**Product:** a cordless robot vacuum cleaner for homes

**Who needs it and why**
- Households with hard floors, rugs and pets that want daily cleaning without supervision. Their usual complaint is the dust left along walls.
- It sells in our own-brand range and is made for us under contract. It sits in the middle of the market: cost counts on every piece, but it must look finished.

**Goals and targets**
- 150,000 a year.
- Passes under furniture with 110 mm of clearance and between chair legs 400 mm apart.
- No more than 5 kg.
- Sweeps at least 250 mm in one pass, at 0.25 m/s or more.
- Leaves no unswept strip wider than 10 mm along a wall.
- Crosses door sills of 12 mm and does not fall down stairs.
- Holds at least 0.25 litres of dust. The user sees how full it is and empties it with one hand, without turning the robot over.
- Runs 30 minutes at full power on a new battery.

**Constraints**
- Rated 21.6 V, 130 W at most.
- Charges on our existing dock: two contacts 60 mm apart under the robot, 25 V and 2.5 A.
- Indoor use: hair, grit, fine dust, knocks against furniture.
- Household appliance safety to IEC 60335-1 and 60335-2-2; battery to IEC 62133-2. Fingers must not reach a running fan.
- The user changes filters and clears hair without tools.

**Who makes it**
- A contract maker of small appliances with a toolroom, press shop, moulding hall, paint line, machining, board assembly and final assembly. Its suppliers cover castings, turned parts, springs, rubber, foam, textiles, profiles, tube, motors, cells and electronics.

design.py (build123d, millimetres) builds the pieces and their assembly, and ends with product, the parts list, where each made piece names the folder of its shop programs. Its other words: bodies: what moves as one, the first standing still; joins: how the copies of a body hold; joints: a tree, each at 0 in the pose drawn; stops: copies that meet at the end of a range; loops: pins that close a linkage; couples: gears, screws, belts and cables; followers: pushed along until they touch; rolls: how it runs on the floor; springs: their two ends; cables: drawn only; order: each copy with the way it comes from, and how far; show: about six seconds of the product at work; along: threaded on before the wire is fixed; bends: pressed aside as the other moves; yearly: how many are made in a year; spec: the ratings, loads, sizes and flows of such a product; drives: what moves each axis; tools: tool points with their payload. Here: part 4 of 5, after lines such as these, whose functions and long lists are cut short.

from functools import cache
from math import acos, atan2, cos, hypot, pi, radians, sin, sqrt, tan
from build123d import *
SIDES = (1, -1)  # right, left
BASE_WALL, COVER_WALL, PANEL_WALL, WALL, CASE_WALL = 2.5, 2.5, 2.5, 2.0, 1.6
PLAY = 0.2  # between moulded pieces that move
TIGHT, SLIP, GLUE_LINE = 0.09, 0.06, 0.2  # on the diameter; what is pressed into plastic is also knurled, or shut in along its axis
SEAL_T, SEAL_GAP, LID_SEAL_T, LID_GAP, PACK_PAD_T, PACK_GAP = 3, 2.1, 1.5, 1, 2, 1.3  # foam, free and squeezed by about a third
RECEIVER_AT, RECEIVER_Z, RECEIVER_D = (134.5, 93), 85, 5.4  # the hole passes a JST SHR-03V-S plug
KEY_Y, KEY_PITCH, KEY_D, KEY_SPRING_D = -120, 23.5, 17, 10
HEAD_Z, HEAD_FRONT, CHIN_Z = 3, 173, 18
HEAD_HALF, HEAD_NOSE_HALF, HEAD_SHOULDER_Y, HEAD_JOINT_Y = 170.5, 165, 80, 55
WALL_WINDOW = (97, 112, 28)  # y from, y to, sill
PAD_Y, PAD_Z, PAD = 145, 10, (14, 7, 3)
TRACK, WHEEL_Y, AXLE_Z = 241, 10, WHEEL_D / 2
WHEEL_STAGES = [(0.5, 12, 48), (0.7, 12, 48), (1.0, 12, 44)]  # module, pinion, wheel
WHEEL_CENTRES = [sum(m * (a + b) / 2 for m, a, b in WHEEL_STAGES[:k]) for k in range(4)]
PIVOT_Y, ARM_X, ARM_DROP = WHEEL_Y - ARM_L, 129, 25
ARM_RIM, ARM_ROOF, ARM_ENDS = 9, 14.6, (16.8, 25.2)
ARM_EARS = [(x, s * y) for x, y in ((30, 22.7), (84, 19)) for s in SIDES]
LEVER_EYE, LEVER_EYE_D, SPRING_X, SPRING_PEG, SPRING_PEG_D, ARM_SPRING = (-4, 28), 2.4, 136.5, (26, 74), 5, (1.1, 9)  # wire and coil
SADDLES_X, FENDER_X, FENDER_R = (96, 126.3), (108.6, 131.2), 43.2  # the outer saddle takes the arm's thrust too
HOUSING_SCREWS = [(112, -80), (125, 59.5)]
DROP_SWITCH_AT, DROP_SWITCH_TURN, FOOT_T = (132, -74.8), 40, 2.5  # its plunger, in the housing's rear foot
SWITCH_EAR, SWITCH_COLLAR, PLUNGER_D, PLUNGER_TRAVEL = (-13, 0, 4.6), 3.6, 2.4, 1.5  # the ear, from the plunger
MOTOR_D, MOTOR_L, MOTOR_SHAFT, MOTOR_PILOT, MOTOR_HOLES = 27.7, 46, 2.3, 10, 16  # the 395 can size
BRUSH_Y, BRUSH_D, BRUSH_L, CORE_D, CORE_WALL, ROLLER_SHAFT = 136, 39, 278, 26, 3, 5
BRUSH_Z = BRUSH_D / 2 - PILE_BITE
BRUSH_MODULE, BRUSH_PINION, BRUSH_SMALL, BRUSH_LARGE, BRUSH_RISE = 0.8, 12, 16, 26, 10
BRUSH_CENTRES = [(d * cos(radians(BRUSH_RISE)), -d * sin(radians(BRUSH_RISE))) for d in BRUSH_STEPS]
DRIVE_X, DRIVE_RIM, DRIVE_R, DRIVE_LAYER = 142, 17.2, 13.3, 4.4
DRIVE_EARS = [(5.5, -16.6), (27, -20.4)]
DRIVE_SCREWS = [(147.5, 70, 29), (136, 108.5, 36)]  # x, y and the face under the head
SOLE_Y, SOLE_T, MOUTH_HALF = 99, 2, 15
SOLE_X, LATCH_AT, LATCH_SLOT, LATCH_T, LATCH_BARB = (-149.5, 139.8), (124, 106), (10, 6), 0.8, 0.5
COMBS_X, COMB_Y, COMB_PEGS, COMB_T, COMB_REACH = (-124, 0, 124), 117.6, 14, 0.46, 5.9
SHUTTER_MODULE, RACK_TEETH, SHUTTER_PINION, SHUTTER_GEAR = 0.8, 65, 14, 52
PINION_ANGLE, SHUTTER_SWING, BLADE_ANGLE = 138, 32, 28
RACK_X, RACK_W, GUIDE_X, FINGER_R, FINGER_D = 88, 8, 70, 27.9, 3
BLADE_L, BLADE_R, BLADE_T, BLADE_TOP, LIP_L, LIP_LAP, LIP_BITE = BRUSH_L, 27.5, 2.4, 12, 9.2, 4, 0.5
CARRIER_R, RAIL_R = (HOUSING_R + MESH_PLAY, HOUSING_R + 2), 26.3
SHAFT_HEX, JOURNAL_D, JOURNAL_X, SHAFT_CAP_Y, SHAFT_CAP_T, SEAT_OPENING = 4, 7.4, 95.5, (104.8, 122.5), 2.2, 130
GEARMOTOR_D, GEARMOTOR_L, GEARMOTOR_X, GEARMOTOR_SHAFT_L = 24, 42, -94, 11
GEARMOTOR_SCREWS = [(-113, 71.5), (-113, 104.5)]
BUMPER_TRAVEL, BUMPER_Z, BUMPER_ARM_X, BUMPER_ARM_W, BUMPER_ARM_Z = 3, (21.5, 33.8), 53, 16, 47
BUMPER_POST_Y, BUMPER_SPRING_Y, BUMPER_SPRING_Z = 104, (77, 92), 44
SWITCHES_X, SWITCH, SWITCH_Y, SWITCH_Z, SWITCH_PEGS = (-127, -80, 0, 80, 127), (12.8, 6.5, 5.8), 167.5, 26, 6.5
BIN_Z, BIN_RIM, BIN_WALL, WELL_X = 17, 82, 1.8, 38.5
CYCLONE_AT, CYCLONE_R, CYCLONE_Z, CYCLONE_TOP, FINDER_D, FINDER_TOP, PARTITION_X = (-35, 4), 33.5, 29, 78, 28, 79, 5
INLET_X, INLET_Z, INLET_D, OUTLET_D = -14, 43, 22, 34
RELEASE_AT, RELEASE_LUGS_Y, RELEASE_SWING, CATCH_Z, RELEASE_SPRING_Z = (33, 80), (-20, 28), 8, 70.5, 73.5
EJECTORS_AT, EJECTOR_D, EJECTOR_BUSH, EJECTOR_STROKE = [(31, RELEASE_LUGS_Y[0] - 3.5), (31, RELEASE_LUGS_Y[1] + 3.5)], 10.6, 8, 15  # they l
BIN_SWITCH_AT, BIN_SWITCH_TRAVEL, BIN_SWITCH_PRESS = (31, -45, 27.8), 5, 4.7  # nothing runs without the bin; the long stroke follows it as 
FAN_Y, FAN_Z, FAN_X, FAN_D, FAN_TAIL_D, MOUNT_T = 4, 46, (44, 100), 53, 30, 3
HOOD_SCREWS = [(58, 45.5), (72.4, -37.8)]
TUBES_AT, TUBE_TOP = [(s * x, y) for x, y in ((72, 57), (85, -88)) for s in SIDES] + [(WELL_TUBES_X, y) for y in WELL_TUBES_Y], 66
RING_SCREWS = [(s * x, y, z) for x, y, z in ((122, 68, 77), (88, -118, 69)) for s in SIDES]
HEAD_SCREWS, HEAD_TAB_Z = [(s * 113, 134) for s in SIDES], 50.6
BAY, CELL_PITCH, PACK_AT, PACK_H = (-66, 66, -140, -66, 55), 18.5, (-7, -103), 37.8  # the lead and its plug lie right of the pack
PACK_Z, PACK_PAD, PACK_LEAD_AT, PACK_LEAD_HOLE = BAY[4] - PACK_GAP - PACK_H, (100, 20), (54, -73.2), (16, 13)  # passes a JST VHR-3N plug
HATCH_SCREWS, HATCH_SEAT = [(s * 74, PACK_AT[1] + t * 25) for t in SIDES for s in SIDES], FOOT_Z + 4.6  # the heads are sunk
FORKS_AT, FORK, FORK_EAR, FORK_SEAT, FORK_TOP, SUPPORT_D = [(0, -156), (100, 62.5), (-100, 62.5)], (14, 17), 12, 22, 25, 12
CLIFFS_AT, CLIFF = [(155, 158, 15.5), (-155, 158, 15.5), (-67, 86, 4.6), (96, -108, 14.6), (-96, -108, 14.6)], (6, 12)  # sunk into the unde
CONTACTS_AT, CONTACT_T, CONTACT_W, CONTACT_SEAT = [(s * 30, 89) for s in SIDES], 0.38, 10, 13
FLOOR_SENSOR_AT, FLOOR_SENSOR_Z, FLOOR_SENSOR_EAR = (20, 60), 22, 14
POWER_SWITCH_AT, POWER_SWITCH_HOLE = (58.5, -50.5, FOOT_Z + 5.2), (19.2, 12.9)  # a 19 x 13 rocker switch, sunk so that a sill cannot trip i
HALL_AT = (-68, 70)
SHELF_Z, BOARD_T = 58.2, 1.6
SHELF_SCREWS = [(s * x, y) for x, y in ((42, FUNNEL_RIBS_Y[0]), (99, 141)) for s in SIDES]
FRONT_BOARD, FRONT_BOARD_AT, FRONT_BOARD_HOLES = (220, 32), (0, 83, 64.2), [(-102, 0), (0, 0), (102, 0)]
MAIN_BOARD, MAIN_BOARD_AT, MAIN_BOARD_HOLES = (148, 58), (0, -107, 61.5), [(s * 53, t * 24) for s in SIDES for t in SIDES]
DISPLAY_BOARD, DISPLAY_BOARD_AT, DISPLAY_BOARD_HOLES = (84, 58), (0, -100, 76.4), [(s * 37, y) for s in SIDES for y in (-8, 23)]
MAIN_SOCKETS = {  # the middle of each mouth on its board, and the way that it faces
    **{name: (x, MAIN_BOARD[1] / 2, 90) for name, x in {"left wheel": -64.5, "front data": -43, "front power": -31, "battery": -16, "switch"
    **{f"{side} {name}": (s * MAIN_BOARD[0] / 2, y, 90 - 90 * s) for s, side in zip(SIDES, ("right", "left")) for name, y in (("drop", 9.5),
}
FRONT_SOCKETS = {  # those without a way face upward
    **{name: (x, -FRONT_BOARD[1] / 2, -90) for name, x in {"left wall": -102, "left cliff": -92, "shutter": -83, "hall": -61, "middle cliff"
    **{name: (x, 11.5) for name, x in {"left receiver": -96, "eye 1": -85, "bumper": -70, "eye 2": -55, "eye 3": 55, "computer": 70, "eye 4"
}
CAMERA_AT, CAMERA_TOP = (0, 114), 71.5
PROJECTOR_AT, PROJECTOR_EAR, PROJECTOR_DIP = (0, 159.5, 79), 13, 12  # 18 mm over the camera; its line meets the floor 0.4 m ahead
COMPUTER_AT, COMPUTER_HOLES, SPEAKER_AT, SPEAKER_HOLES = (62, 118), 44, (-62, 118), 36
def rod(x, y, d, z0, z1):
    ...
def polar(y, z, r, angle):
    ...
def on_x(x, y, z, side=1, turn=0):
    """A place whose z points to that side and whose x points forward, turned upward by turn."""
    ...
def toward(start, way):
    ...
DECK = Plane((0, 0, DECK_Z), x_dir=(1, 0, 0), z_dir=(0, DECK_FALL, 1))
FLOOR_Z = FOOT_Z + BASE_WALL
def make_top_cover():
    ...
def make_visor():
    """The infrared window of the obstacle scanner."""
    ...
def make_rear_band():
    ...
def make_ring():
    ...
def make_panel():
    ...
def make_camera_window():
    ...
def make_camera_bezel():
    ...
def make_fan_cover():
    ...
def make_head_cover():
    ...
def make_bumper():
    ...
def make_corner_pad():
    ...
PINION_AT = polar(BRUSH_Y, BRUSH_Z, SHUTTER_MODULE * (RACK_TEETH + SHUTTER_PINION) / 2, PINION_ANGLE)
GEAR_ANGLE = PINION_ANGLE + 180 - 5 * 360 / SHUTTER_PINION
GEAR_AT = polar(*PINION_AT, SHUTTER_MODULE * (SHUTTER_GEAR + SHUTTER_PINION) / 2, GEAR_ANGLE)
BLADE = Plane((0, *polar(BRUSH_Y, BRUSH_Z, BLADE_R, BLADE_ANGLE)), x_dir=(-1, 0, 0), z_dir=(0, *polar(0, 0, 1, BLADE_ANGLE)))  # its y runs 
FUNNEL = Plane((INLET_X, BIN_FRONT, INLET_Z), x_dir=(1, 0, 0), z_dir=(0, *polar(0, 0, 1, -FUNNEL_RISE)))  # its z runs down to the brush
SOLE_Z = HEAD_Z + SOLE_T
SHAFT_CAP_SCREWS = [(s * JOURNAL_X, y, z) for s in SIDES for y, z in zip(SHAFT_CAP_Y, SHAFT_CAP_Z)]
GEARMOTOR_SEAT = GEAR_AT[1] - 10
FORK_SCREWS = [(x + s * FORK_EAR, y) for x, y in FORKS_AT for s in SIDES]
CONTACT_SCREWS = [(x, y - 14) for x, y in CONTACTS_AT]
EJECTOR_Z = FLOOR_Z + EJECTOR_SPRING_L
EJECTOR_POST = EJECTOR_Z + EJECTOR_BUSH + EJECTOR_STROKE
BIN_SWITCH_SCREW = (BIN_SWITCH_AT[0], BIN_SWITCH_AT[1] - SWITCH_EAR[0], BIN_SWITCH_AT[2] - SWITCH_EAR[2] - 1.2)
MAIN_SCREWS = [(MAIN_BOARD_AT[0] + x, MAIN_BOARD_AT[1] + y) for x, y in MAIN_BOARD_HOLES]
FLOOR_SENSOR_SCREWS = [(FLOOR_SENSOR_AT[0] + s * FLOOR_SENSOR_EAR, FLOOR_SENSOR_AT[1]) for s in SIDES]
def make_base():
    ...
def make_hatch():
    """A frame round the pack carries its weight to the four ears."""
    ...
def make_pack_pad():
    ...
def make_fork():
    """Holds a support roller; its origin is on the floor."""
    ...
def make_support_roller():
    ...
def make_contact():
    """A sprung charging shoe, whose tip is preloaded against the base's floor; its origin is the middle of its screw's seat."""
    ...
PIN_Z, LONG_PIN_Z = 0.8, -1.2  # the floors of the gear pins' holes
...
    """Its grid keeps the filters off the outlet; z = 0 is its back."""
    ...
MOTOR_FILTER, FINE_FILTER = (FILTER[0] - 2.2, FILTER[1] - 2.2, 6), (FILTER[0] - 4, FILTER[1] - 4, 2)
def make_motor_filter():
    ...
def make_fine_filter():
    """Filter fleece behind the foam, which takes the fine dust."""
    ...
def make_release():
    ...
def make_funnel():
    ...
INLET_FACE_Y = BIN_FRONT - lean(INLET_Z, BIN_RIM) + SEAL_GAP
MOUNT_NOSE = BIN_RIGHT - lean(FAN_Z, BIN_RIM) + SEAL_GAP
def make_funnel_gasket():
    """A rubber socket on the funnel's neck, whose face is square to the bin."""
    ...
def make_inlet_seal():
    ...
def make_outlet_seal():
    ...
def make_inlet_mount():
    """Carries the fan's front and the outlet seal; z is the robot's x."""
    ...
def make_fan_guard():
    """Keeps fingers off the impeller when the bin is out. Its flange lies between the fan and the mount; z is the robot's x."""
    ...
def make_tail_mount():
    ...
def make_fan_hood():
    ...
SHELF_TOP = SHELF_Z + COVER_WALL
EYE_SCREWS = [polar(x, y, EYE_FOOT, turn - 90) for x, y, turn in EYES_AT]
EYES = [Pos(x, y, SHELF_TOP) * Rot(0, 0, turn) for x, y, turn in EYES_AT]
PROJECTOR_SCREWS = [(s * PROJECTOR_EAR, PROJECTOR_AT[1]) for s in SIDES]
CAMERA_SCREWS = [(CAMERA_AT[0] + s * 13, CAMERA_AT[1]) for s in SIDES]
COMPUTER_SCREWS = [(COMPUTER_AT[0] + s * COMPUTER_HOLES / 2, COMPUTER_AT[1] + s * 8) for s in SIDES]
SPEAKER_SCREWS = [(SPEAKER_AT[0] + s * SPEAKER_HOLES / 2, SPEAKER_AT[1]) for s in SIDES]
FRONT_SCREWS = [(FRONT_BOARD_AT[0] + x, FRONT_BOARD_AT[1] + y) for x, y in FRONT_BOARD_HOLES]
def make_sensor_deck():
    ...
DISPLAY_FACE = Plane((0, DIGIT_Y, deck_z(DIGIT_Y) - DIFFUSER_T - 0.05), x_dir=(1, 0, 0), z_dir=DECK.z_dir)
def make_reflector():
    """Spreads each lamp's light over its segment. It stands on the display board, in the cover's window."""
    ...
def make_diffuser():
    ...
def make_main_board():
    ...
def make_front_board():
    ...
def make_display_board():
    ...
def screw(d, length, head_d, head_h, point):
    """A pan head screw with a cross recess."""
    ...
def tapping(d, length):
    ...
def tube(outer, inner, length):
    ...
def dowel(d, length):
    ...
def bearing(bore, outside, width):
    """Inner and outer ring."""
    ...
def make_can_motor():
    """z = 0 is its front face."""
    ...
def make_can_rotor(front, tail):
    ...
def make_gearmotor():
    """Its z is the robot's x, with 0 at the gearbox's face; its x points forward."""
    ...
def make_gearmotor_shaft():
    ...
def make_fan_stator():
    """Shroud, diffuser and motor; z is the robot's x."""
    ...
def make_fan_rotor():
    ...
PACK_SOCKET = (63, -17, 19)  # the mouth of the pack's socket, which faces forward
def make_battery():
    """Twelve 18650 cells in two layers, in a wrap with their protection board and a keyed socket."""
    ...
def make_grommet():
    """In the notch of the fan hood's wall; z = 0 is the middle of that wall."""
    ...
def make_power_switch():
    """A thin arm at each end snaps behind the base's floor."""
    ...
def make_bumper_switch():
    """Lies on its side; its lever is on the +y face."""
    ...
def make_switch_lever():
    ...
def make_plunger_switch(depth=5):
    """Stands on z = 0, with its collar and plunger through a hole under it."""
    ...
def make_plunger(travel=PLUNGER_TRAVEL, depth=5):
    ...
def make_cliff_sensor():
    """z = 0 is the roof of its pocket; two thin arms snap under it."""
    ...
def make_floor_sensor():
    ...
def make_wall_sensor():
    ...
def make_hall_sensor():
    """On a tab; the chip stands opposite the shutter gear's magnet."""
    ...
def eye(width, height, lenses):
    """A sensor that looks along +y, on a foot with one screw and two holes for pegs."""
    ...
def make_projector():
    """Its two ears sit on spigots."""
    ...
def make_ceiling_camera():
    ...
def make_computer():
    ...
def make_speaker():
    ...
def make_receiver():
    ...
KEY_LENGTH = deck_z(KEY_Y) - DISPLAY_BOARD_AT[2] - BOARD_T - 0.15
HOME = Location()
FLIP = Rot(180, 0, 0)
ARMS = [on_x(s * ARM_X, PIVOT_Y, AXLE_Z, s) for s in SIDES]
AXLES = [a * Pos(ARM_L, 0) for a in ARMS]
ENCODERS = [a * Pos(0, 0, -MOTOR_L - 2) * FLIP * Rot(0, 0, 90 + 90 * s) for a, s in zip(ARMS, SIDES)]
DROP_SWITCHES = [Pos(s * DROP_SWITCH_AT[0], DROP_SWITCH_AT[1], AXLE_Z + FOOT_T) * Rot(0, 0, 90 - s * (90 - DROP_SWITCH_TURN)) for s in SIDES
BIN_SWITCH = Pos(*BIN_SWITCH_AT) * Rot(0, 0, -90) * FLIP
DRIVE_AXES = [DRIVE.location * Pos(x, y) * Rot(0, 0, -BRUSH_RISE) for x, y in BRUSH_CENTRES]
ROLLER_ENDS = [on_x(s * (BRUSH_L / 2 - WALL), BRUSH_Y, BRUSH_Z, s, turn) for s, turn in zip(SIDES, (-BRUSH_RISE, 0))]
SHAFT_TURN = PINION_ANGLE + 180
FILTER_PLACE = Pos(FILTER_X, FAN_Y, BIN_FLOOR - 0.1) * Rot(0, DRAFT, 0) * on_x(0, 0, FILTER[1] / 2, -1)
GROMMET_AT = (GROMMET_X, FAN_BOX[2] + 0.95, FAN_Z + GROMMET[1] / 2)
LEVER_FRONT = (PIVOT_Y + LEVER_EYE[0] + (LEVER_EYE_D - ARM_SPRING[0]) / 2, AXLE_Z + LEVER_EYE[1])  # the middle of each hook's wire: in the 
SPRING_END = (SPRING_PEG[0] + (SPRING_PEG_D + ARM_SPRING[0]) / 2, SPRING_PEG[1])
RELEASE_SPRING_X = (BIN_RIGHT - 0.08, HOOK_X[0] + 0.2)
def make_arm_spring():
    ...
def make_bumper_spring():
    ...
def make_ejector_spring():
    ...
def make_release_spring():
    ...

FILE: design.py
def pad_place(side):
    """On the head's side, which tapers forward and leans outward."""
    taper, overhang = (HEAD_HALF - HEAD_NOSE_HALF) / (HEAD_FRONT - HEAD_SHOULDER_Y), 0.7 / (CHIN_Z - HEAD_Z)
    normal = Vector(side, taper, -overhang)
    return Plane((side * (HEAD_HALF - taper * (PAD_Y - HEAD_SHOULDER_Y) - 1.91 + overhang * (PAD_Z - HEAD_Z)), PAD_Y, PAD_Z), x_dir=Vector(0, 0, 1).cross(normal), z_dir=normal).location


if __name__ == "__main__":
    st29x9, st29x13, st29x6, st22x6 = tapping(2.9, 9.5), tapping(2.9, 13), tapping(2.9, 6.5), tapping(2.2, 6.5)
    m25x5 = screw(2.5, 5, 5, 2.1, (0.3, 0.3))  # with a thread-locking patch
    (inner_6800, outer_6800), (inner_686, outer_686), (inner_685, outer_685) = bearing(10, 19, 5), bearing(6, 13, 5), bearing(5, 11, 5)
    pin_3x16, pin_3x14, pin_3x18 = dowel(3, 16), dowel(3, 14), dowel(3, 18)
    arm_cover, wheel_motor, wheel_rotor, wheel_pinion = make_arm_cover(), make_can_motor(), make_can_rotor(8.6, 8.5), make_wheel_pinion()
    first_gear, second_gear, axle_gear, wheel, tyre = make_first_gear(), make_second_gear(), make_axle_gear(), make_wheel(), make_tyre()
    encoder_board, encoder_magnet, arm_spring = make_encoder_board(), tube(13, MOTOR_SHAFT + SLIP, 2.5), make_arm_spring()
    fork, support_roller, contact, cliff_sensor, corner_pad = make_fork(), make_support_roller(), make_contact(), make_cliff_sensor(), make_corner_pad()
    brush_gear, latch, comb, shutter_pinion, shaft_cap = make_brush_gear(), make_latch(), make_comb(), make_shutter_pinion(), make_shaft_cap()
    bumper_spring, bumper_switch, switch_lever, washer = make_bumper_spring(), make_bumper_switch(), make_switch_lever(), tube(7, 2.4, 0.8)
    distance_sensor, wall_sensor, receiver, key_spring = eye(20, 13, [(-5, 7), (5, 7)]), make_wall_sensor(), make_receiver(), tube(KEY_SPRING_D, KEY_SPRING_D - 1, KEY_LENGTH)
    plunger_switch, plunger, ejector, ejector_spring = make_plunger_switch(), make_plunger(), make_ejector(), make_ejector_spring()

    fan, idle_end = on_x(0, FAN_Y, FAN_Z), ROLLER_ENDS[1] * Pos(0, 0, WALL)
    shutter_gear = on_x(-RACK_X, *GEAR_AT, 1, GEAR_ANGLE + 180)
    assembly = Compound(children=[
        HOME * make_base(),  # Base-1
        HOME * make_top_cover(),  # Top cover-1
        HOME * make_visor(),  # Visor-1
        HOME * make_rear_band(),  # Rear band-1
        HOME * make_ring(),  # Ring-1
        HOME * make_panel(),  # Panel-1
        DECK.location * make_camera_window(),  # Camera window-1
        DECK.location * make_camera_bezel(),  # Camera bezel-1
        HOME * make_fan_cover(),  # Fan cover-1
        HOME * make_head_cover(),  # Head cover-1
        *[Pos(s * RECEIVER_AT[0], RECEIVER_AT[1], RECEIVER_Z) * receiver for s in SIDES],  # Receiver dome
        *[pad_place(s) * corner_pad for s in SIDES],  # Corner pad
        *[Pos(x, y, TUBE_TOP - BASE_WALL) * FLIP * st29x13 for x, y in TUBES_AT],  # Top screw
        *[Pos(x, y, z - WALL) * FLIP * st29x9 for x, y, z in RING_SCREWS],  # Ring screw
        *[Pos(x, y, HEAD_TAB_Z) * st29x9 for x, y in HEAD_SCREWS],  # Head screw
        HOME * make_bumper(),  # Bumper-1
        *[toward((s * BUMPER_ARM_X, BUMPER_SPRING_Y[0], BUMPER_SPRING_Z), (0, 1, 0)) * bumper_spring for s in SIDES],  # Bumper spring
        *[Pos(s * BUMPER_ARM_X, BUMPER_POST_Y, BUMPER_ARM_Z + WALL + 0.1) * washer for s in SIDES],  # Bumper washer
        *[Pos(s * BUMPER_ARM_X, BUMPER_POST_Y, BUMPER_ARM_Z + WALL + 0.9) * st22x6 for s in SIDES],  # Bumper screw
        *[Pos(x, SWITCH_Y, SWITCH_Z) * bumper_switch for x in SWITCHES_X],  # Bumper switch
        *[Pos(x, SWITCH_Y, SWITCH_Z) * switch_lever for x in SWITCHES_X],  # Switch lever
        ARMS[0] * make_right_arm(),  # Right arm-1
        ARMS[1] * make_left_arm(),  # Left arm-1
        *[a * arm_cover for a in ARMS],  # Arm cover
        *[a * Pos(x, y, ARM_RIM + CASE_WALL) * st22x6 for a in ARMS for x, y in ARM_EARS],  # Arm screw
        *[a * wheel_motor for a in ARMS],  # Wheel motor
        *[a * wheel_rotor for a in ARMS],  # Wheel rotor
        *[a * Pos(0, s * MOTOR_HOLES / 2, CASE_WALL) * m25x5 for a in ARMS for s in SIDES],  # Wheel motor screw
        *[a * wheel_pinion for a in ARMS],  # Wheel pinion
        *[a * Pos(WHEEL_CENTRES[1], 0) * first_gear for a in ARMS],  # First gear
        *[a * Pos(WHEEL_CENTRES[2], 0) * second_gear for a in ARMS],  # Second gear
        *[a * Pos(WHEEL_CENTRES[1], 0, PIN_Z) * pin_3x16 for a in ARMS],  # Arm pin
        *[a * Pos(WHEEL_CENTRES[2], 0, LONG_PIN_Z) * pin_3x18 for a in ARMS],  # Long arm pin
        *[a * axle_gear for a in AXLES],  # Axle gear
        *[a * Pos(0, 0, BIG_BEARING_Z) * inner_6800 for a in AXLES],  # Axle bearing inner
        *[a * Pos(0, 0, BIG_BEARING_Z) * outer_6800 for a in AXLES],  # Axle bearing outer
        *[a * Pos(0, 0, SMALL_BEARING_Z) * inner_686 for a in AXLES],  # Stub bearing inner
        *[a * Pos(0, 0, SMALL_BEARING_Z) * outer_686 for a in AXLES],  # Stub bearing outer
        *[a * wheel for a in AXLES],  # Wheel
        *[a * tyre for a in AXLES],  # Tyre
        *[a * Pos(0, 0, -14) * FLIP * st29x9 for a in AXLES],  # Wheel screw
        *[place * encoder_board for place in ENCODERS],  # Encoder board
        *[a * Pos(0, 0, -MOTOR_L - 8.5) * encoder_magnet for a in ARMS],  # Encoder magnet
        HOME * make_right_housing(),  # Right housing-1
        HOME * make_left_housing(),  # Left housing-1
        *[Pos(s * x, y, AXLE_Z + FOOT_T) * st29x9 for s in SIDES for x, y in HOUSING_SCREWS],  # Housing screw
        *[toward((s * SPRING_X, *LEVER_FRONT), (0, SPRING_END[0] - LEVER_FRONT[0], SPRING_END[1] - LEVER_FRONT[1])) * Rot(0, 0, 90) * arm_spring for s in SIDES],  # Arm spring
        *[place * plunger_switch for place in DROP_SWITCHES],  # Wheel switch
        *[place * plunger for place in DROP_SWITCHES],  # Switch plunger
        *[place * Pos(*SWITCH_EAR) * Pos(0, 0, 1.2) * st22x6 for place in DROP_SWITCHES],  # Wheel switch screw
        *[Pos(x, y) * fork for x, y in FORKS_AT],  # Fork
        *[on_x(x, y, SUPPORT_D / 2) * support_roller for x, y in FORKS_AT],  # Support roller
        *[on_x(x - FORK[0] / 2, y, SUPPORT_D / 2) * pin_3x14 for x, y in FORKS_AT],  # Roller pin
        *[Pos(x, y, FORK_TOP) * st29x9 for x, y in FORK_SCREWS],  # Fork screw
        DRIVE.location * make_brush_case(),  # Brush case-1
        DRIVE.location * make_brush_case_cover(),  # Brush case cover-1
        *[DRIVE.location * Pos(x, y, DRIVE_RIM + CASE_WALL) * st22x6 for x, y in DRIVE_EARS],  # Brush case screw
        *[Pos(x, y, z + 0.03) * st29x9 for x, y, z in DRIVE_SCREWS],  # Brush drive screw
        DRIVE_AXES[3] * make_can_motor(),  # Brush motor-1
        DRIVE_AXES[3] * make_can_rotor(DRIVE_FLOOR + DRIVE_LAYER - 0.2, 2.5),  # Brush rotor-1
        *[DRIVE.location * Pos(x, y, CASE_WALL) * m25x5 for x, y in MOTOR_SCREWS],  # Brush motor screw
        DRIVE_AXES[3] * make_brush_pinion(),  # Brush pinion-1
        *[DRIVE_AXES[2 - k] * Pos(0, 0, DRIVE_FLOOR + k * DRIVE_LAYER) * brush_gear for k in range(2)],  # Brush gear
        *[DRIVE_AXES[2 - k] * Pos(0, 0, 1) * pin_3x18 for k in range(2)],  # Brush pin
        DRIVE_AXES[0] * make_socket_gear(),  # Socket gear-1
        DRIVE_AXES[0] * Pos(0, 0, 1.2) * inner_6800,  # Socket bearing inner-1
        DRIVE_AXES[0] * Pos(0, 0, 1.2) * outer_6800,  # Socket bearing outer-1
        on_x(0, BRUSH_Y, BRUSH_Z) * make_roller_core(),  # Roller core-1
        on_x(-BRUSH_L / 2, BRUSH_Y, BRUSH_Z) * tube(BRUSH_D, CORE_D + 0.04, BRUSH_L),  # Roller pile-1
        ROLLER_ENDS[0] * make_drive_plug(),  # Drive plug-1
        ROLLER_ENDS[1] * make_idle_plug(),  # Idle plug-1
        on_x(BRUSH_L / 2 - WALL, BRUSH_Y, BRUSH_Z, -1) * make_roller_shaft(),  # Roller shaft-1
        idle_end * make_felt_ring(),  # Felt ring-1
        idle_end * Pos(0, 0, 2) * inner_685,  # Idle bearing inner-1
        idle_end * Pos(0, 0, 2) * outer_685,  # Idle bearing outer-1
        idle_end * Pos(0, 0, 2) * make_bearing_cap(),  # Bearing cap-1
        HOME * make_brush_cover(),  # Brush cover-1
        on_x(0, BRUSH_Y - MOUTH_HALF, HEAD_Z) * make_squeegee(),  # Squeegee-1
        *[Pos(x, COMB_Y, SOLE_Z) * comb for x in COMBS_X],  # Hair comb
        *[on_x(s * LATCH_AT[0], LATCH_AT[1], HEAD_Z) * latch for s in SIDES],  # Latch
        HOME * make_carrier(),  # Shutter carrier-1
        BLADE.location * make_blade(),  # Shutter blade-1
        BLADE.location * Pos(0, BLADE_TIP + (LIP_L + LIP_LAP) / 2) * make_lip(),  # Shutter lip-1
        *[Pos(s * GUIDE_X, BRUSH_Y, BRUSH_Z + RAIL_R + PLAY) * washer for s in SIDES],  # Carrier washer
        *[Pos(s * GUIDE_X, BRUSH_Y, BRUSH_Z + RAIL_R + PLAY + 0.8) * st22x6 for s in SIDES],  # Carrier screw
        on_x(0, *PINION_AT, 1, SHAFT_TURN) * make_cross_shaft(),  # Cross shaft-1
        *[on_x(s * RACK_X, *PINION_AT, s, SHAFT_TURN) * shutter_pinion for s in SIDES],  # Shutter pinion
        *[Pos(s * JOURNAL_X, 0) * shaft_cap for s in SIDES],  # Shaft cap
        *[Pos(x, y, z + SHAFT_CAP_T) * st22x6 for x, y, z in SHAFT_CAP_SCREWS],  # Shaft cap screw
        on_x(GEARMOTOR_X, *GEAR_AT) * make_gearmotor(),  # Shutter motor-1
        on_x(GEARMOTOR_X, *GEAR_AT, 1, GEAR_ANGLE + 180) * make_gearmotor_shaft(),  # Shutter motor shaft-1
        shutter_gear * make_shutter_gear(),  # Shutter gear-1
        shutter_gear * Pos(-MAGNET_AT, 0, MAGNET_Z) * rod(0, 0, 4, 0, 2),  # Shutter magnet-1
        shutter_gear * Pos(0, 0, 3) * tube(9, 4 - TIGHT, 0.3),  # Gear retainer-1
        *[Pos(x, y, GEARMOTOR_SEAT + 2) * st29x9 for x, y in GEARMOTOR_SCREWS],  # Shutter motor screw
        Pos(*HALL_AT, 26) * make_hall_sensor(),  # Hall sensor-1
        Pos(*HALL_AT, 27.2) * st22x6,  # Hall screw-1
        FUNNEL.location * make_funnel(),  # Funnel-1
        FUNNEL.location * make_funnel_gasket(),  # Funnel gasket-1
        toward((INLET_X, INLET_FACE_Y, INLET_Z - 0.4), (0, -1, 0)) * make_inlet_seal(),  # Inlet seal-1
        HOME * make_bin(),  # Bin-1
        HOME * make_bin_lid(),  # Bin lid-1
        Pos(*BIN_MIDDLE, LID_Z - LID_SEAL_T) * make_lid_seal(),  # Lid seal-1
        HOME * make_cyclone(),  # Cyclone-1
        Pos(*CYCLONE_AT, FINDER_TOP) * make_grille(),  # Grille-1
        FILTER_PLACE * make_filter_frame(),  # Filter frame-1
        FILTER_PLACE * Pos(0, 0, 3) * make_fine_filter(),  # Fine filter-1
        FILTER_PLACE * Pos(0, 0, 3 + FINE_FILTER[2]) * make_motor_filter(),  # Motor filter-1
        HOME * make_release(),  # Bin release-1
        toward((RELEASE_AT[0], FAN_Y - RELEASE_PIN_L / 2, RELEASE_AT[1]), (0, 1, 0)) * dowel(2, RELEASE_PIN_L),  # Release pin-1
        on_x(RELEASE_SPRING_X[0], FAN_Y, RELEASE_SPRING_Z) * make_release_spring(),  # Release spring-1
        *[Pos(x, y, EJECTOR_Z) * ejector for x, y in EJECTORS_AT],  # Ejector
        *[Pos(x, y, FLOOR_Z) * ejector_spring for x, y in EJECTORS_AT],  # Ejector spring
        *[Pos(x, y, EJECTOR_POST) * washer for x, y in EJECTORS_AT],  # Ejector washer
        *[Pos(x, y, EJECTOR_POST + 0.8) * st22x6 for x, y in EJECTORS_AT],  # Ejector screw
        BIN_SWITCH * make_plunger_switch(BIN_SWITCH_TRAVEL + 1),  # Bin switch-1
        BIN_SWITCH * Pos(0, 0, BIN_SWITCH_PRESS) * make_plunger(BIN_SWITCH_TRAVEL, BIN_SWITCH_TRAVEL + 1),  # Bin switch plunger-1
        Pos(*BIN_SWITCH_SCREW) * Pos(0, 0, 1.2) * st22x6,  # Bin switch screw-1
        fan * make_fan_stator(),  # Fan-1
        fan * make_fan_rotor(),  # Impeller-1
        fan * make_inlet_mount(),  # Inlet mount-1
        fan * make_fan_guard(),  # Fan guard-1
        on_x(MOUNT_NOSE, FAN_Y, FAN_Z, -1) * make_outlet_seal(),  # Outlet seal-1
        fan * make_tail_mount(),  # Tail mount-1
        HOME * make_fan_hood(),  # Fan hood-1
        Pos(*GROMMET_AT) * Rot(90, 0, 0) * make_grommet(),  # Grommet-1
        *[Pos(x, y, FAN_Z + 2.5) * st29x9 for x, y in HOOD_SCREWS],  # Hood screw
        Pos(*PACK_AT, PACK_Z) * make_battery(),  # Battery-1
        Pos(*PACK_AT, BAY[4] - PACK_PAD_T) * make_pack_pad(),  # Pack pad-1
        HOME * make_hatch(),  # Hatch-1
        *[Pos(x, y, HATCH_SEAT - WALL) * FLIP * st29x9 for x, y in HATCH_SCREWS],  # Hatch screw
        Pos(*POWER_SWITCH_AT) * FLIP * make_power_switch(),  # Power switch-1
        *[Pos(x, y, CONTACT_SEAT) * contact for x, y in CONTACT_SCREWS],  # Charging contact
        *[Pos(x, y, CONTACT_SEAT + CONTACT_T) * st29x6 for x, y in CONTACT_SCREWS],  # Contact screw
        *[Pos(*p) * cliff_sensor for p in CLIFFS_AT],  # Cliff sensor
        Pos(*FLOOR_SENSOR_AT, FLOOR_SENSOR_Z) * make_floor_sensor(),  # Floor sensor-1
        *[Pos(x, y, FLOOR_SENSOR_Z + BOARD_T) * st29x9 for x, y in FLOOR_SENSOR_SCREWS],  # Floor sensor screw
        *[Pos(s * 165.4, sum(WALL_WINDOW[:2]) / 2, WALL_WINDOW[2]) * wall_sensor for s in SIDES],  # Wall sensor
        HOME * make_sensor_deck(),  # Sensor deck-1
        *[Pos(x, y, SHELF_TOP) * st29x9 for x, y in SHELF_SCREWS],  # Deck screw
        EYES[0] * eye(16, 11.5, [(0, 9)]),  # Front camera-1
        Pos(*PROJECTOR_AT) * make_projector(),  # Line projector-1
        *[Pos(x, y, PROJECTOR_AT[2] + 1.8) * st22x6 for x, y in PROJECTOR_SCREWS],  # Projector screw
        *[e * distance_sensor for e in EYES[1:]],  # Distance sensor
        Pos(*CAMERA_AT, SHELF_TOP) * make_ceiling_camera(),  # Ceiling camera-1
        Pos(*SPEAKER_AT, SHELF_TOP) * make_speaker(),  # Speaker-1
        *[Pos(x, y, SHELF_TOP + 1.8) * st22x6 for x, y in EYE_SCREWS + CAMERA_SCREWS + SPEAKER_SCREWS],  # Sensor screw
        Pos(*COMPUTER_AT, FRONT_BOARD_AT[2]) * make_computer(),  # Computing module-1
        Pos(*FRONT_BOARD_AT) * make_front_board(),  # Front board-1
        *[Pos(x, y, FRONT_BOARD_AT[2] + BOARD_T) * st22x6 for x, y in FRONT_SCREWS + COMPUTER_SCREWS],  # Front board screw
        Pos(*MAIN_BOARD_AT) * make_main_board(),  # Main board-1
        *[Pos(x, y, MAIN_BOARD_AT[2] + BOARD_T) * st22x6 for x, y in MAIN_SCREWS],  # Main board screw
        Pos(*DISPLAY_BOARD_AT) * make_display_board(),  # Display board-1
        HOME * make_reflector(),  # Display reflector-1
        DISPLAY_FACE.location * make_diffuser(),  # Display diffuser-1
        *[Pos(k * KEY_PITCH, KEY_Y, DISPLAY_BOARD_AT[2] + BOARD_T) * key_spring for k in (-1, 0, 1)],  # Key spring
        *[Pos(*DISPLAY_BOARD_AT) * Pos(x, y) * FLIP * st22x6 for x, y in DISPLAY_BOARD_HOLES],  # Display screw
    ])


# ---------------------------------------------------------------- product
BLACK, GLOSS, ROSE, RED, WHITE, GREY = "#1b1c1e plastic", "#08090b plastic", "#c08573 paint", "#d01820 plastic", "white plastic", "dark grey plastic"
POM = "acetal (POM)"
MADE = [  # material, finish, pieces
    ("PC-ABS V0", BLACK, "Base, Top cover, Hatch"),
    ("PC-ABS", BLACK, "Head cover, Bumper, Brush cover"),
    ("ABS", BLACK, "Camera bezel, Fork, Funnel, Fan guard"),
    ("ABS", WHITE, "Display reflector"),
    ("PET", WHITE, "Display diffuser"),  # opal film
    ("PBT-GF30", BLACK, "Sensor deck, Fan hood, Right housing, Left housing"),
    ("PVC", GREY, "Roller core"),
    ("PC", GLOSS, "Visor, Rear band, Panel, Fan cover"),
    ("PC-ABS", ROSE, "Ring, Bin release"),
    ("PC", "clear", "Camera window, Bin, Bin lid"),
    ("ABS", GREY, "Cyclone, Filter frame, Wheel, Drive plug, Idle plug, Bearing cap"),
    ("ABS", RED, "Grille, Shutter blade"),
    ("PBT-GF30", GREY, "Right arm, Left arm, Arm cover, Brush case, Brush case cover, Shaft cap"),
    (POM, WHITE, "Wheel pinion, First gear, Second gear, Axle gear, Brush pinion, Brush gear, Socket gear, Shutter pinion, Shutter gear, Shutter carrier"),
    (POM, GREY, "Support roller, Ejector"),
    (POM, "yellow plastic", "Latch"),
    ("TPE", "black rubber", "Tyre"),
    ("rubber EPDM", "black rubber", "Funnel gasket, Inlet mount, Tail mount, Squeegee"),
    ("rubber EPDM", "#d01820 rubber", "Shutter lip"),
    ("foam", "grey foam", "Motor filter"),  # open-cell
    ("foam", "black foam", "Inlet seal, Outlet seal, Lid seal, Pack pad"),  # soft, skinned and self-adhesive
    ("felt", "white felt", "Corner pad, Felt ring, Fine filter"),
    ("stainless steel 304", "stainless steel", "Hair comb, Cross shaft, Roller shaft"),
    ("phosphor bronze", "nickel", "Charging contact"),
    ("spring steel", "steel", "Arm spring, Bumper spring, Release spring, Ejector spring"),
    ("FR4", "green", "Main board, Front board, Display board, Encoder board"),
]
STANDARD = {
    "TAPPING 2.9x13": "Top screw",
    "TAPPING 2.9x9.5": "Ring screw, Head screw, Wheel screw, Housing screw, Fork screw, Brush drive screw, Shutter motor screw, Hood screw, Hatch screw, Floor sensor screw, Deck screw",
    "TAPPING 2.9x6.5": "Contact screw",
    "TAPPING 2.2x6.5": "Bumper screw, Arm screw, Brush case screw, Shaft cap screw, Hall screw, Sensor screw, Front board screw, Display screw, Carrier screw, Main board screw, Wheel switch screw, Bin switch screw, Ejector screw, Projector screw",
    "ISO7045 M2.5x5": "Wheel motor screw, Brush motor screw",
    "ISO2338 3x16": "Arm pin",
    "ISO2338 3x18": "Long arm pin, Brush pin",
    "BEARING 6800": "Axle bearing inner, Axle bearing outer, Socket bearing inner, Socket bearing outer",
    "BEARING 686": "Stub bearing inner, Stub bearing outer",
    "BEARING 685": "Idle bearing inner, Idle bearing outer",
    "MAGNET 4x2": "Shutter magnet",
    "SWITCH rocker": "Power switch",
}
UNITS = [  # what is bought, finish, and the grams of each of its pieces
    ("DC motor, 395 can, 21.6 V 8 W", "zinc steel", {"Wheel motor": 68, "Wheel rotor": 34}),
    ("DC motor, 395 can, 21.6 V 18 W", "zinc steel", {"Brush motor": 68, "Brush rotor": 34}),
    ("DC gear motor 24 mm on a foot bracket, 21.6 V 1.5 W, 7 rpm", "zinc steel", {"Shutter motor": 72, "Shutter motor shaft": 4}),
    ("brushless suction motor with fan and inverter, 21.6 V 90 W", "aluminium", {"Fan": 250, "Impeller": 45}),
    ("lithium-ion battery pack of 12 cells, 21.6 V 3.6 Ah, with fuse, protection board and thermistor", "blue plastic", {"Battery": 650}),
    ("lever microswitch 30 V 0.1 A", "black plastic", {"Bumper switch": 0.7, "Switch lever": 0.1}),
    ("plunger microswitch with a screw ear, 30 V 0.1 A", "black plastic", {"Wheel switch": 1.4, "Switch plunger": 0.1}),
    ("long-stroke plunger switch with a screw ear, 5 mm of travel, on after 1 mm, 30 V 0.1 A", "black plastic", {"Bin switch": 1.4, "Bin switch plunger": 0.1}),
    ("reflective infrared cliff sensor 3.3 V, snap-in", "black plastic", {"Cliff sensor": 2}),
    ("optical flow sensor 3.3 V", "black plastic", {"Floor sensor": 4}),
    ("infrared wall sensor 3.3 V", GLOSS, {"Wall sensor": 1.5}),
    ("infrared distance sensor 3.3 V", "black plastic", {"Distance sensor": 4}),
    ("infrared camera module 3.3 V", "black plastic", {"Front camera": 5}),
    ("infrared line projector 3.3 V", "black plastic", {"Line projector": 4}),
    ("wide-angle camera module 3.3 V", "black plastic", {"Ceiling camera": 6}),
    ("computer module with Wi-Fi, 5 V 2 W", "green", {"Computing module": 14}),
    ("speaker 28 mm, 8 ohm 1 W", "black plastic", {"Speaker": 8}),
    ("Hall switch on a tab, 3.3 V", "green", {"Hall sensor": 1}),
    ("infrared receiver with dome lens, 3.3 V", GLOSS, {"Receiver dome": 0.6}),
    ("ring magnet 13 x 2.5, 12 poles", "black plastic", {"Encoder magnet": 1.4}),
    ("touch key spring 10 mm", "nickel", {"Key spring": 0.5}),
    ("push-on retaining ring for a 4 mm shaft", "steel", {"Gear retainer": 0.1}),
    ("split rubber grommet for a 7 x 10 notch", "black rubber", {"Grommet": 0.3}),
    ("knurled pin 3 x 14", "steel", {"Roller pin": 0.8}),
    ("knurled hinge pin 2 x 60", "steel", {"Release pin": 1.5}),
    ("nylon washer 2.4 x 7 x 0.8", WHITE, {"Bumper washer": 0.03, "Carrier washer": 0.03, "Ejector washer": 0.03}),
    ("woven pile sleeve with silver fibre, 39 x 278", "grey fabric", {"Roller pile": 45}),
]
pieces = {name: {"folder": name.lower().replace(" ", "_"), "material": material, "finish": finish} for material, finish, names in MADE for name in names.split(", ")}
pieces |= {name: {"bought": size} for size, names in STANDARD.items() for name in names.split(", ")}
pieces |= {name: {"bought": unit, "finish": finish, "grams": grams} for unit, finish, parts in UNITS for name, grams in parts.items()}
pieces["Roller pile"]["material"], pieces["Grommet"]["material"] = "fabric", "rubber EPDM"
for name in ("Brush cover", "Shutter gear"):  # heat-staked over the combs and the magnet
    pieces[name]["set"] = True
for name in ("Switch lever", "Charging contact"):
    pieces[name]["flexible"] = True
for name in ("Wheel motor", "Brush motor"):
    pieces[name]["threads"] = [{"male": False, "d": 2.5, "pitch": 0.45, "from": [0, s * MOTOR_HOLES / 2, 0], "to": [0, s * MOTOR_HOLES / 2, -4]} for s in SIDES]


def copies(name, *numbers):
    return [f"{name}-{k}" for k in numbers]


def every(name, count):
    return copies(name, *range(1, count + 1))


def of_side(k, names, count=1):
    """Side k's copies, where each side has so many."""
    return [f"{name}-{(k - 1) * count + n + 1}" for name in names.split(", ") for n in range(count)]


def put(what, way, travel=40):
    return {"put": what if isinstance(what, list) else [what], "from": list(way), "travel": travel}


def group(name, first, *steps):
    return {"group": name, "steps": [{"put": first if isinstance(first, list) else [first]}, *steps]}


def hinge(name, on, y, z, x=0, **more):
    return {"name": name, "type": "hinge", "on": on, "moves": name, "at": [x, y, z], "axis": [1, 0, 0], **more}


UP, DOWN, RIGHT, LEFT, FRONT, BACK = (0, 0, 1), (0, 0, -1), (1, 0, 0), (-1, 0, 0), (0, 1, 0), (0, -1, 0)
bodies, joins, joints, stops, couples, followers, springs, drives, wheel_modules = {"frame": ["Base-1"]}, [], [], [], [], [], [], [], []

for k, (s, side) in enumerate(zip(SIDES, ("right", "left")), 1):
    arm, housing, out, inward = f"{side.title()} arm-1", f"{side.title()} housing-1", (s, 0, 0), (-s, 0, 0)
    train = [f"{side} {name}" for name in ("rotor", "first gear", "second gear", "wheel")]
    gears = of_side(k, "Wheel pinion, First gear, Second gear, Axle gear")
    bodies[f"{side} arm"] = [arm, *of_side(k, "Arm cover, Wheel motor, Axle bearing outer, Stub bearing outer, Encoder board, Arm pin, Long arm pin"), *of_side(k, "Wheel motor screw", 2), *of_side(k, "Arm screw", 4)]
    bodies |= dict(zip(train, (of_side(k, "Wheel rotor, Wheel pinion, Encoder magnet"), gears[1:2], gears[2:3], of_side(k, "Axle gear, Axle bearing inner, Stub bearing inner, Wheel, Tyre, Wheel screw"))))
    joins += [[arm, f"Axle bearing outer-{k}", "press"], [*of_side(k, "Wheel rotor, Encoder magnet"), "glue"], [*of_side(k, "Tyre, Wheel"), "overmould"]]
    joins += [[*of_side(k, pair), "press"] for pair in ("Axle gear, Axle bearing inner", "Axle gear, Stub bearing inner", "Wheel rotor, Wheel pinion")]
    joins += [[*of_side(k, "Wheel motor, Encoder board"), "solder"]]
    joints += [hinge(f"{side} arm", "frame", PIVOT_Y, AXLE_Z, s * SADDLES_X[1], range=[-ARM_DROP, 0], lifted=True)]
    joints += [hinge(name, f"{side} arm", PIVOT_Y + d, AXLE_Z, s * (ARM_X + 5)) for name, d in zip(train, WHEEL_CENTRES)]
    bodies[f"{side} plunger"] = [f"Switch plunger-{k}"]
    joints += [{"name": f"{side} plunger", "type": "slide", "on": "frame", "moves": f"{side} plunger", "at": list((DROP_SWITCHES[k - 1] * Pos(0, 0, 1)).position), "axis": list(UP), "range": [0, PLUNGER_TRAVEL]}]
    followers += [{"joint": f"{side} plunger", "between": [f"Switch plunger-{k}", arm], "toward": -1}]
    stops += [{"joint": f"{side} arm", "at": at, "between": [arm, housing]} for at in (-ARM_DROP, 0)]
    couples += [{"follows": train[n], "drive": train[n + 1], "ratio": -WHEEL_STAGES[n][2] / WHEEL_STAGES[n][1], "between": gears[n : n + 2]} for n in (2, 1, 0)]
    springs += [{"copy": f"Arm spring-{k}", "from": [f"{side} arm", [s * SPRING_X, *LEVER_FRONT]], "to": ["frame", [s * SPRING_X, *SPRING_END]]}]
    springs += [{"copy": f"Bumper spring-{k}", "from": ["frame", [s * BUMPER_ARM_X, BUMPER_SPRING_Y[0], BUMPER_SPRING_Z]], "to": ["bumper", [s * BUMPER_ARM_X, BUMPER_SPRING_Y[1], BUMPER_SPRING_Z]]}]
    drives += [{"joint": train[3], "by": of_side(k, "Wheel motor, Wheel rotor"), "rated": 0.5, "peak": 1.1, "speed": 460}]  # 58.7 : 1, 0.32 m/s
    wheel_modules += [
        group(f"{side} tyre", f"Wheel-{k}", put(f"Tyre-{k}", inward)),
        group(
            f"{side} module", arm,
            put(of_side(k, "Axle bearing inner, Axle bearing outer"), out), put(of_side(k, "Arm pin, Long arm pin"), out),
            put(of_side(k, "Wheel motor, Wheel rotor"), inward, 60), put(of_side(k, "Wheel motor screw", 2), out),
            *(put(gears[n], out) for n in (0, 3, 1, 2)),
            put(of_side(k, "Stub bearing inner, Stub bearing outer"), out), put(f"Arm cover-{k}", out), put(of_side(k, "Arm screw", 4), out),
            put(f"@{side} tyre", inward, 60), put(f"Wheel screw-{k}", inward, 60), put(f"Encoder board-{k}", inward), put(f"Encoder magnet-{k}", inward),
        ),
        put(f"@{side} module", UP, 100), put(housing, UP, 80),
    ]

BRUSH_TRAIN = ["roller", "brush gear 2", "brush gear 1", "brush rotor"]
BRUSH_GEARS = ["Socket gear-1", "Brush gear-2", "Brush gear-1", "Brush pinion-1"]
bodies |= {
    "roller": ["Socket gear-1", "Socket bearing inner-1", "Roller core-1", "Roller pile-1", "Drive plug-1", "Idle plug-1", "Roller shaft-1", "Felt ring-1", "Idle bearing inner-1"],
    "brush gear 2": ["Brush gear-2"],
    "brush gear 1": ["Brush gear-1"],
    "brush rotor": ["Brush rotor-1", "Brush pinion-1"],
    "shutter": ["Shutter carrier-1"],
    "blade": ["Shutter blade-1", "Shutter lip-1"],
    "cross shaft": ["Cross shaft-1", *every("Shutter pinion", 2)],
    "shutter gear": ["Shutter gear-1", "Shutter motor shaft-1", "Shutter magnet-1", "Gear retainer-1"],
    "impeller": ["Impeller-1"],
    "bumper": ["Bumper-1"],
    "bin": ["Bin-1", "Bin lid-1", "Lid seal-1", "Cyclone-1", "Grille-1", "Filter frame-1", "Fine filter-1", "Motor filter-1", "Release spring-1"],
    "bin plunger": ["Bin switch plunger-1"],
    "release": ["Bin release-1", "Release pin-1"],
    **{f"support roller {k}": [f"Support roller-{k}"] for k in (1, 2, 3)},
}

joints += [
    *(hinge(name, "frame", BRUSH_Y - u, BRUSH_Z - v, DRIVE_X + 4) for name, (u, v) in zip(BRUSH_TRAIN, BRUSH_CENTRES)),
    hinge("shutter", "frame", BRUSH_Y, BRUSH_Z, range=[-SHUTTER_SWING, 0]),
    {"name": "blade", "type": "slide", "on": "frame", "moves": "blade", "at": list(BLADE.origin), "axis": list(-BLADE.y_dir), "range": [0, BLADE_TRAVEL]},
    hinge("cross shaft", "frame", *PINION_AT),
    hinge("shutter gear", "frame", *GEAR_AT, GEARMOTOR_X),
    hinge("impeller", "frame", FAN_Y, FAN_Z, FAN_X[0] + 20),
    {"name": "bumper", "type": "slide", "on": "frame", "moves": "bumper", "at": [0, BUMPER_POST_Y, BUMPER_ARM_Z], "axis": list(BACK), "range": [0, BUMPER_TRAVEL]},
    {"name": "bin", "type": "slide", "on": "frame", "moves": "bin", "at": [*CYCLONE_AT, BIN_Z], "axis": list(UP), "range": [0, 90], "comes_out": True, "holds_by": "hand", "after": {"release": RELEASE_SWING}},  # the hook holds it at home; freed, it rises 15 mm on the ejectors, and a hand takes it
    {"name": "bin plunger", "type": "slide", "on": "frame", "moves": "bin plunger", "at": list(BIN_SWITCH_AT), "axis": list(UP), "range": [BIN_SWITCH_PRESS - BIN_SWITCH_TRAVEL, BIN_SWITCH_PRESS]},
    {"name": "release", "type": "hinge", "on": "bin", "moves": "release", "at": [RELEASE_AT[0], FAN_Y, RELEASE_AT[1]], "axis": list(FRONT), "range": [0, RELEASE_SWING]},
    *(hinge(f"support roller {k}", "frame", y, SUPPORT_D / 2, x) for k, (x, y) in enumerate(FORKS_AT, 1)),
]
stops += [{"joint": "bin", "at": 0, "between": ["Bin-1", "Base-1"]}, {"joint": "release", "at": RELEASE_SWING, "between": ["Bin release-1", "Top cover-1"]}]
stops += [{"joint": "bumper", "at": at, "between": ["Bumper-1", "Base-1"]} for at in (0, BUMPER_TRAVEL)]
followers += [{"joint": "bin plunger", "between": ["Bin switch plunger-1", "Bin-1"], "toward": 1}]
for k, (x, y) in enumerate(EJECTORS_AT, 1):
    name = f"ejector {k}"
    bodies[name] = [f"Ejector-{k}"]
    joints += [{"name": name, "type": "slide", "on": "frame", "moves": name, "at": [x, y, EJECTOR_Z], "axis": list(UP), "range": [0, EJECTOR_STROKE]}]
    followers += [{"joint": name, "between": [f"Ejector-{k}", "Bin-1"], "toward": 1}]
    stops += [{"joint": name, "at": EJECTOR_STROKE, "between": [f"Ejector-{k}", f"Ejector washer-{k}"]}]
    springs += [{"copy": f"Ejector spring-{k}", "from": ["frame", [x, y, FLOOR_Z]], "to": [name, [x, y, EJECTOR_Z]]}]
couples += [{"follows": BRUSH_TRAIN[n + 1], "drive": BRUSH_TRAIN[n], "ratio": -BRUSH_LARGE / small, "between": [BRUSH_GEARS[n + 1], BRUSH_GEARS[n]]} for n, small in enumerate((BRUSH_SMALL, BRUSH_SMALL, BRUSH_PINION))]
couples += [
    {"follows": "cross shaft", "drive": "shutter", "ratio": -RACK_TEETH / SHUTTER_PINION, "between": ["Shutter pinion-1", "Shutter carrier-1"]},
    {"follows": "shutter gear", "drive": "cross shaft", "ratio": -SHUTTER_PINION / SHUTTER_GEAR, "between": ["Shutter gear-1", "Shutter pinion-2"]},
]
springs += [{"copy": "Release spring-1", "from": ["bin", [RELEASE_SPRING_X[0], FAN_Y, RELEASE_SPRING_Z]], "to": ["release", [RELEASE_SPRING_X[1], FAN_Y, RELEASE_SPRING_Z]]}]
drives += [
    {"joint": "roller", "by": ["Brush motor-1", "Brush rotor-1"], "rated": 0.08, "peak": 0.2, "speed": 7800},  # 5.7 : 1, 1300 rpm
    {"joint": "shutter", "by": ["Shutter motor-1", "Shutter motor shaft-1"], "rated": 0.25, "peak": 0.5, "speed": 32},  # one stroke a second
    {"joint": "impeller", "by": ["Fan-1", "Impeller-1"], "rated": 0.012, "peak": 0.02, "speed": 300000},
]
joins += [
    *(["Top cover-1", name, "glue"] for name in ("Visor-1", "Rear band-1", "Panel-1", "Camera window-1", "Camera bezel-1", "Fan cover-1", *every("Receiver dome", 2))),  # by adhesive or by tape
    *(["Base-1", name, "glue"] for name in every("Corner pad", 2) + every("Wall sensor", 2) + ["Pack pad-1"]),
    *(["Base-1", name, "snap"] for name in every("Cliff sensor", 5) + every("Latch", 2) + ["Power switch-1"]),  # a pull undoes the latches, which stay in the brush cover
    *([f"Fork-{k}", f"Roller pin-{k}", "press"] for k in (1, 2, 3)),
    *(["Roller core-1", name, "glue"] for name in ("Roller pile-1", "Drive plug-1", "Idle plug-1")),
    *([plug, name, "glue"] for plug in ("Drive plug-1", "Idle plug-1") for name in ("Roller shaft-1", "Roller pile-1")),
    *(["Brush cover-1", name, "stake"] for name in every("Hair comb", 3)),
    *(["Cross shaft-1", name, "press"] for name in every("Shutter pinion", 2)),
    *(["Display board-1", name, "solder"] for name in every("Key spring", 3)),
    *([a, b, "press"] for a, b in (  # rubber is stretched on, the foam is pushed in and the retainer bites with its teeth
        ("Socket gear-1", "Socket bearing inner-1"), ("Brush case-1", "Socket bearing outer-1"), ("Bearing cap-1", "Idle bearing outer-1"),
        ("Brush rotor-1", "Brush pinion-1"), ("Roller shaft-1", "Idle bearing inner-1"),
        ("Shutter gear-1", "Shutter motor shaft-1"), ("Gear retainer-1", "Shutter motor shaft-1"), ("Bin release-1", "Release pin-1"),
        ("Funnel-1", "Funnel gasket-1"), ("Fan-1", "Inlet mount-1"), ("Fan guard-1", "Inlet mount-1"), ("Fan-1", "Tail mount-1"), ("Filter frame-1", "Fine filter-1"), ("Filter frame-1", "Motor filter-1"),
    )),
    *([a, b, "glue"] for a, b in (
        ("Idle plug-1", "Felt ring-1"), ("Shutter blade-1", "Shutter lip-1"), ("Brush cover-1", "Squeegee-1"),
        ("Cyclone-1", "Grille-1"), ("Funnel gasket-1", "Inlet seal-1"), ("Inlet mount-1", "Outlet seal-1"), ("Bin lid-1", "Lid seal-1"),
    )),
    ["Shutter gear-1", "Shutter magnet-1", "stake"],
    ["Bin-1", "Bin lid-1", "snap"],
]

order = [
    {"put": ["Base-1"]},
    put(["Power switch-1", "Pack pad-1"], DOWN, 60),
    put(every("Cliff sensor", 5) + every("Wall sensor", 2) + every("Charging contact", 2) + ["Floor sensor-1"], UP, 80),
    put(every("Bumper switch", 5) + every("Switch lever", 5), UP),
    *(group(f"support {k}", f"Fork-{k}", put(f"Support roller-{k}", DOWN), put(f"Roller pin-{k}", RIGHT)) for k in (1, 2, 3)),
    put([f"@support {k}" for k in (1, 2, 3)], UP, 80),
    put(every("Fork screw", 6) + every("Contact screw", 2) + every("Floor sensor screw", 2), UP, 80),
    *wheel_modules,
    put(every("Wheel switch", 2) + every("Switch plunger", 2), UP, 60),
    put(every("Housing screw", 4) + every("Wheel switch screw", 2), UP, 60),
    put(every("Arm spring", 2), UP),
    group(
        "brush drive", "Brush case-1",
        put(["Socket bearing inner-1", "Socket bearing outer-1"], RIGHT), put(every("Brush pin", 2), RIGHT),
        put(["Brush motor-1", "Brush rotor-1"], LEFT, 60), put(every("Brush motor screw", 2), RIGHT),
        *(put(name, RIGHT) for name in BRUSH_GEARS[::-1]), put("Brush case cover-1", RIGHT), put(every("Brush case screw", 2), RIGHT),
    ),
    put("@brush drive", UP, 80),
    put(every("Brush drive screw", 2), UP, 60),
    group("funnel", "Funnel-1", put("Funnel gasket-1", -FUNNEL.z_dir), put("Inlet seal-1", BACK)),
    put("@funnel", UP, 80),
    group("shutter", "Shutter blade-1", put("Shutter lip-1", BLADE.z_dir), put("Shutter carrier-1", -BLADE.z_dir)),
    put("@shutter", BLADE.y_dir, 80),
    put(every("Carrier washer", 2), UP),
    put(every("Carrier screw", 2), UP),
    put(["Shutter motor-1", "Shutter motor shaft-1"], UP, 80),
    put(every("Shutter motor screw", 2), UP, 60),
    group("cross shaft", "Cross shaft-1", put("Shutter pinion-1", RIGHT), put("Shutter pinion-2", LEFT)),
    {"put": ["@cross shaft"], "path": [[0, *polar(0, 0, 3, SEAT_OPENING)], [0, 0, 40]]},
    put(every("Shaft cap", 2), UP),
    put(every("Shaft cap screw", 4), UP),
    group("shutter gear", "Shutter gear-1", put("Shutter magnet-1", RIGHT)),
    {"put": ["@shutter gear"], "path": [[GEARMOTOR_SHAFT_L, 0, 0], [0, 0, 60]]},
    {"put": ["Gear retainer-1"], "path": [[4, 0, 0], [0, 0, 60]]},
    put("Hall sensor-1", UP, 60),
    put("Hall screw-1", UP, 60),
    put("Bumper-1", UP, 60),
    put(every("Bumper spring", 2), UP),
    put(every("Bumper washer", 2), UP),
    put(every("Bumper screw", 2), UP),
    group("fan", ["Fan-1", "Impeller-1"], put("Fan guard-1", LEFT), put("Inlet mount-1", LEFT), put("Outlet seal-1", LEFT), put("Tail mount-1", RIGHT)),
    put("@fan", UP, 80),
    put("Grommet-1", UP),
    put("Fan hood-1", UP, 60),
    put(every("Hood screw", 2) + ["Bin switch-1", "Bin switch plunger-1"], UP, 60),
    put(every("Ejector spring", 2) + ["Bin switch screw-1"], UP, 60),
    *(put(every(name, 2), UP, 60) for name in ("Ejector", "Ejector washer", "Ejector screw")),
    put("Head cover-1", UP, 60),
    put(every("Head screw", 2), UP),
    put("Sensor deck-1", UP, 60),
    put(every("Deck screw", 4), UP),
    put(["Front camera-1", "Line projector-1", *every("Distance sensor", 4), "Ceiling camera-1", "Speaker-1", "Computing module-1", "Front board-1", "Main board-1"], UP),
    put(every("Sensor screw", 9) + every("Projector screw", 2) + every("Front board screw", 5) + every("Main board screw", 4), UP),
    group("display", "Display board-1", put(every("Key spring", 3), UP)),
    group(
        "top", "Top cover-1",
        put("Visor-1", (0, 1, 1), 60), put("Rear band-1", BACK, 80), put(["Camera bezel-1", "Fan cover-1", *every("Receiver dome", 2)], UP),
        put("Camera window-1", UP), put("Panel-1", UP), put("Ring-1", UP), put(every("Ring screw", 4), DOWN, 70),
        put("Display diffuser-1", DOWN, 70), put("Display reflector-1", DOWN, 70), put("@display", DOWN, 70), put(every("Display screw", 4), DOWN, 70),
    ),
    put("@top", UP, 100),
    put(every("Top screw", len(TUBES_AT)) + ["Battery-1"], DOWN, 80),
    put("Hatch-1", DOWN),
    put(every("Hatch screw", 4), DOWN),
    group("bearing cap", "Bearing cap-1", put(["Idle bearing inner-1", "Idle bearing outer-1"], RIGHT)),
    group("roller", "Roller core-1", put("Roller pile-1", LEFT, 300), put("Drive plug-1", RIGHT), put("Roller shaft-1", LEFT, 300), put("Idle plug-1", LEFT), put("Felt ring-1", LEFT), put("@bearing cap", LEFT)),
    {"put": ["@roller"], "path": [[-7.5, 0, 0], [0, 0, -60]]},
    group("brush cover", "Brush cover-1", put(every("Hair comb", 3), UP), put("Squeegee-1", DOWN), *({"put": [f"Latch-{k}"], "path": [[-s * LATCH_SLOT[0], 0, 0], [0, 0, -20]]} for k, s in enumerate(SIDES, 1))),
    put("@brush cover", DOWN),
    put("Corner pad-1", RIGHT),
    put("Corner pad-2", LEFT),
    group("filter", "Filter frame-1", put("Fine filter-1", LEFT), put("Motor filter-1", LEFT)),
    group("lid", "Bin lid-1", put("Lid seal-1", DOWN)),
    group(
        "bin", "Bin-1",
        put("Cyclone-1", UP, 80), put("Grille-1", UP), put("@filter", UP, 80), put("Release spring-1", RIGHT), put("Bin release-1", UP), put("Release pin-1", FRONT, 80), put("@lid", UP),
    ),
    put("@bin", UP, 100),
]


def end(place, at, way, body="frame"):
    """A cable's end on a piece, and the way that it leaves."""
    at, way = (place * Pos(*at)).position, (place * Pos(*way)).position - place.position
    return body, at, way


def socket(board, place, beside=0):
    x, y, *way = place
    if not way:
        return end(Pos(*board), (x, y, BOARD_T + 4.2), UP)
    return end(Pos(*board), (x + beside, y, BOARD_T + 2.5), (*polar(0, 0, 1, way[0]), 0))


def main(name, beside=0):
    return socket(MAIN_BOARD_AT, MAIN_SOCKETS[name], beside)


def front(name, beside=0):
    return socket(FRONT_BOARD_AT, FRONT_SOCKETS[name], beside)


def lead(d, colours, start, finish, *places):
    """A bundle of cores of diameter d, one for each colour; one colour alone is a single core, or a flat cable of that thickness."""
    points = [start[1], *map(Vector, places), finish[1]]
    ways = [w.normalized() for w in (start[2], *((c - b).normalized() + (b - a).normalized() for a, b, c in zip(points, points[1:], points[2:])), -finish[2])]
    names, cores = [start[0], *["frame"] * len(places), finish[0]], colours.split()
    beside = [Vector(FRONT if abs(ways[0].X) > 0.9 else RIGHT)]
    for a, b in zip(ways, ways[1:]):
        beside.append(beside[-1] - (a + b) * (beside[-1].dot(b) / (1 + a.dot(b))))
    r = d / 2 / sin(pi / len(cores)) if cores[1:] else 0
    through = lambda t: [[name, [round(v, 2) for v in p + (u * cos(t) + w.cross(u) * sin(t)) * r], [round(v, 3) for v in w]] for name, p, w, u in zip(names, points, ways, beside)]
    return [{"d": d, "finish": f"{colour} plastic", "through": through(2 * pi * k / len(cores))} for k, colour in enumerate(cores)]


POWER, MOTOR, SIGNAL, THIN = 2.0, 1.4, 1.0, 0.8  # 0.75, 0.3 and 0.08 mm2; the thin wall is for SH plugs
COMPUTER = Pos(*COMPUTER_AT, FRONT_BOARD_AT[2])

# Rails: VM, 21.6 V 7 A, from the pack through a 10 A fuse and the switch under the robot, which cuts every drive;
#   DOCK, 25 V 2.5 A, from the two contacts through the charge switch to the pack's side of that switch; 220 ohms round the charge switch wake a flat pack;
#   5 V 1 A from a step-down converter and 3.3 V 0.3 A from a regulator, on the main board (from VM or from DOCK) and on the front board (from VM, when woken).
# Each DRV8870 limits its current by a shunt, which the controller reads too: it stops a motor that stays at its limit for half a second.
# Main board: a DRV8870 (0.7 A) and two encoder inputs for each wheel, by a 6-core cable; the fan's own inverter, 4.2 A, by a 4-core cable
#   with PWM and tacho; wheel switches, bin switch, rear cliff sensors, display; power and data to the front board.
# Front board: a DRV8870 each for brush (2.2 A, and a 1.1 A PTC fuse) and shutter (40 mA, 0.5 N m); Hall sensor, bumper switches, front cliff, wall, distance
#   and floor sensors and receivers, all on 3.3 V; 5 V and a serial line to the computing module, which takes the cameras, the projector and the speaker.
cables = [
    lead(POWER, "red black white", end(Pos(*PACK_AT, PACK_Z), PACK_SOCKET, FRONT), main("battery"), (56.5, -100, 33), (57, -83, 33), (56, -73, 43), (52, -72, 55), (42, -68, 60.5), (20, -63, 60), (-5, -61, 61), (-15, -68.5, 65)),
    lead(POWER, "red", end(Pos(*POWER_SWITCH_AT), (3.5, 0, 17), UP), main("switch", 2), (57, -55, 47), (40, -61, 53), (22, -61.5, 55), (6, -62, 57.5), (-0.5, -69, 64)),
    lead(POWER, "red", end(Pos(*POWER_SWITCH_AT), (-3.5, 0, 17), UP), main("switch", -2), (50, -56, 47), (38, -59, 52), (22, -59, 54.5), (3, -60, 56), (-4.5, -68, 63.5)),
    lead(POWER, "red black blue yellow", end(HOME, (FAN_X[1] - 9.2, FAN_Y - 20.4, GROMMET_AT[2]), BACK), main("fan"), (91.8, -26, 51), (91.8, -32, 51), (87, -41, 53.5), (75, -42, 54.5), (63, -41, 54.5), (50, -49, 56), (43.5, -60, 63.5), (38, -69.5, 65.6)),
    lead(SIGNAL, "white black", end(BIN_SWITCH, (2.4, 0, 2), RIGHT), main("bin"), (31, -55.5, 25.8), (30, -61, 32), (27, -62.5, 50), (25, -66, 63.5)),
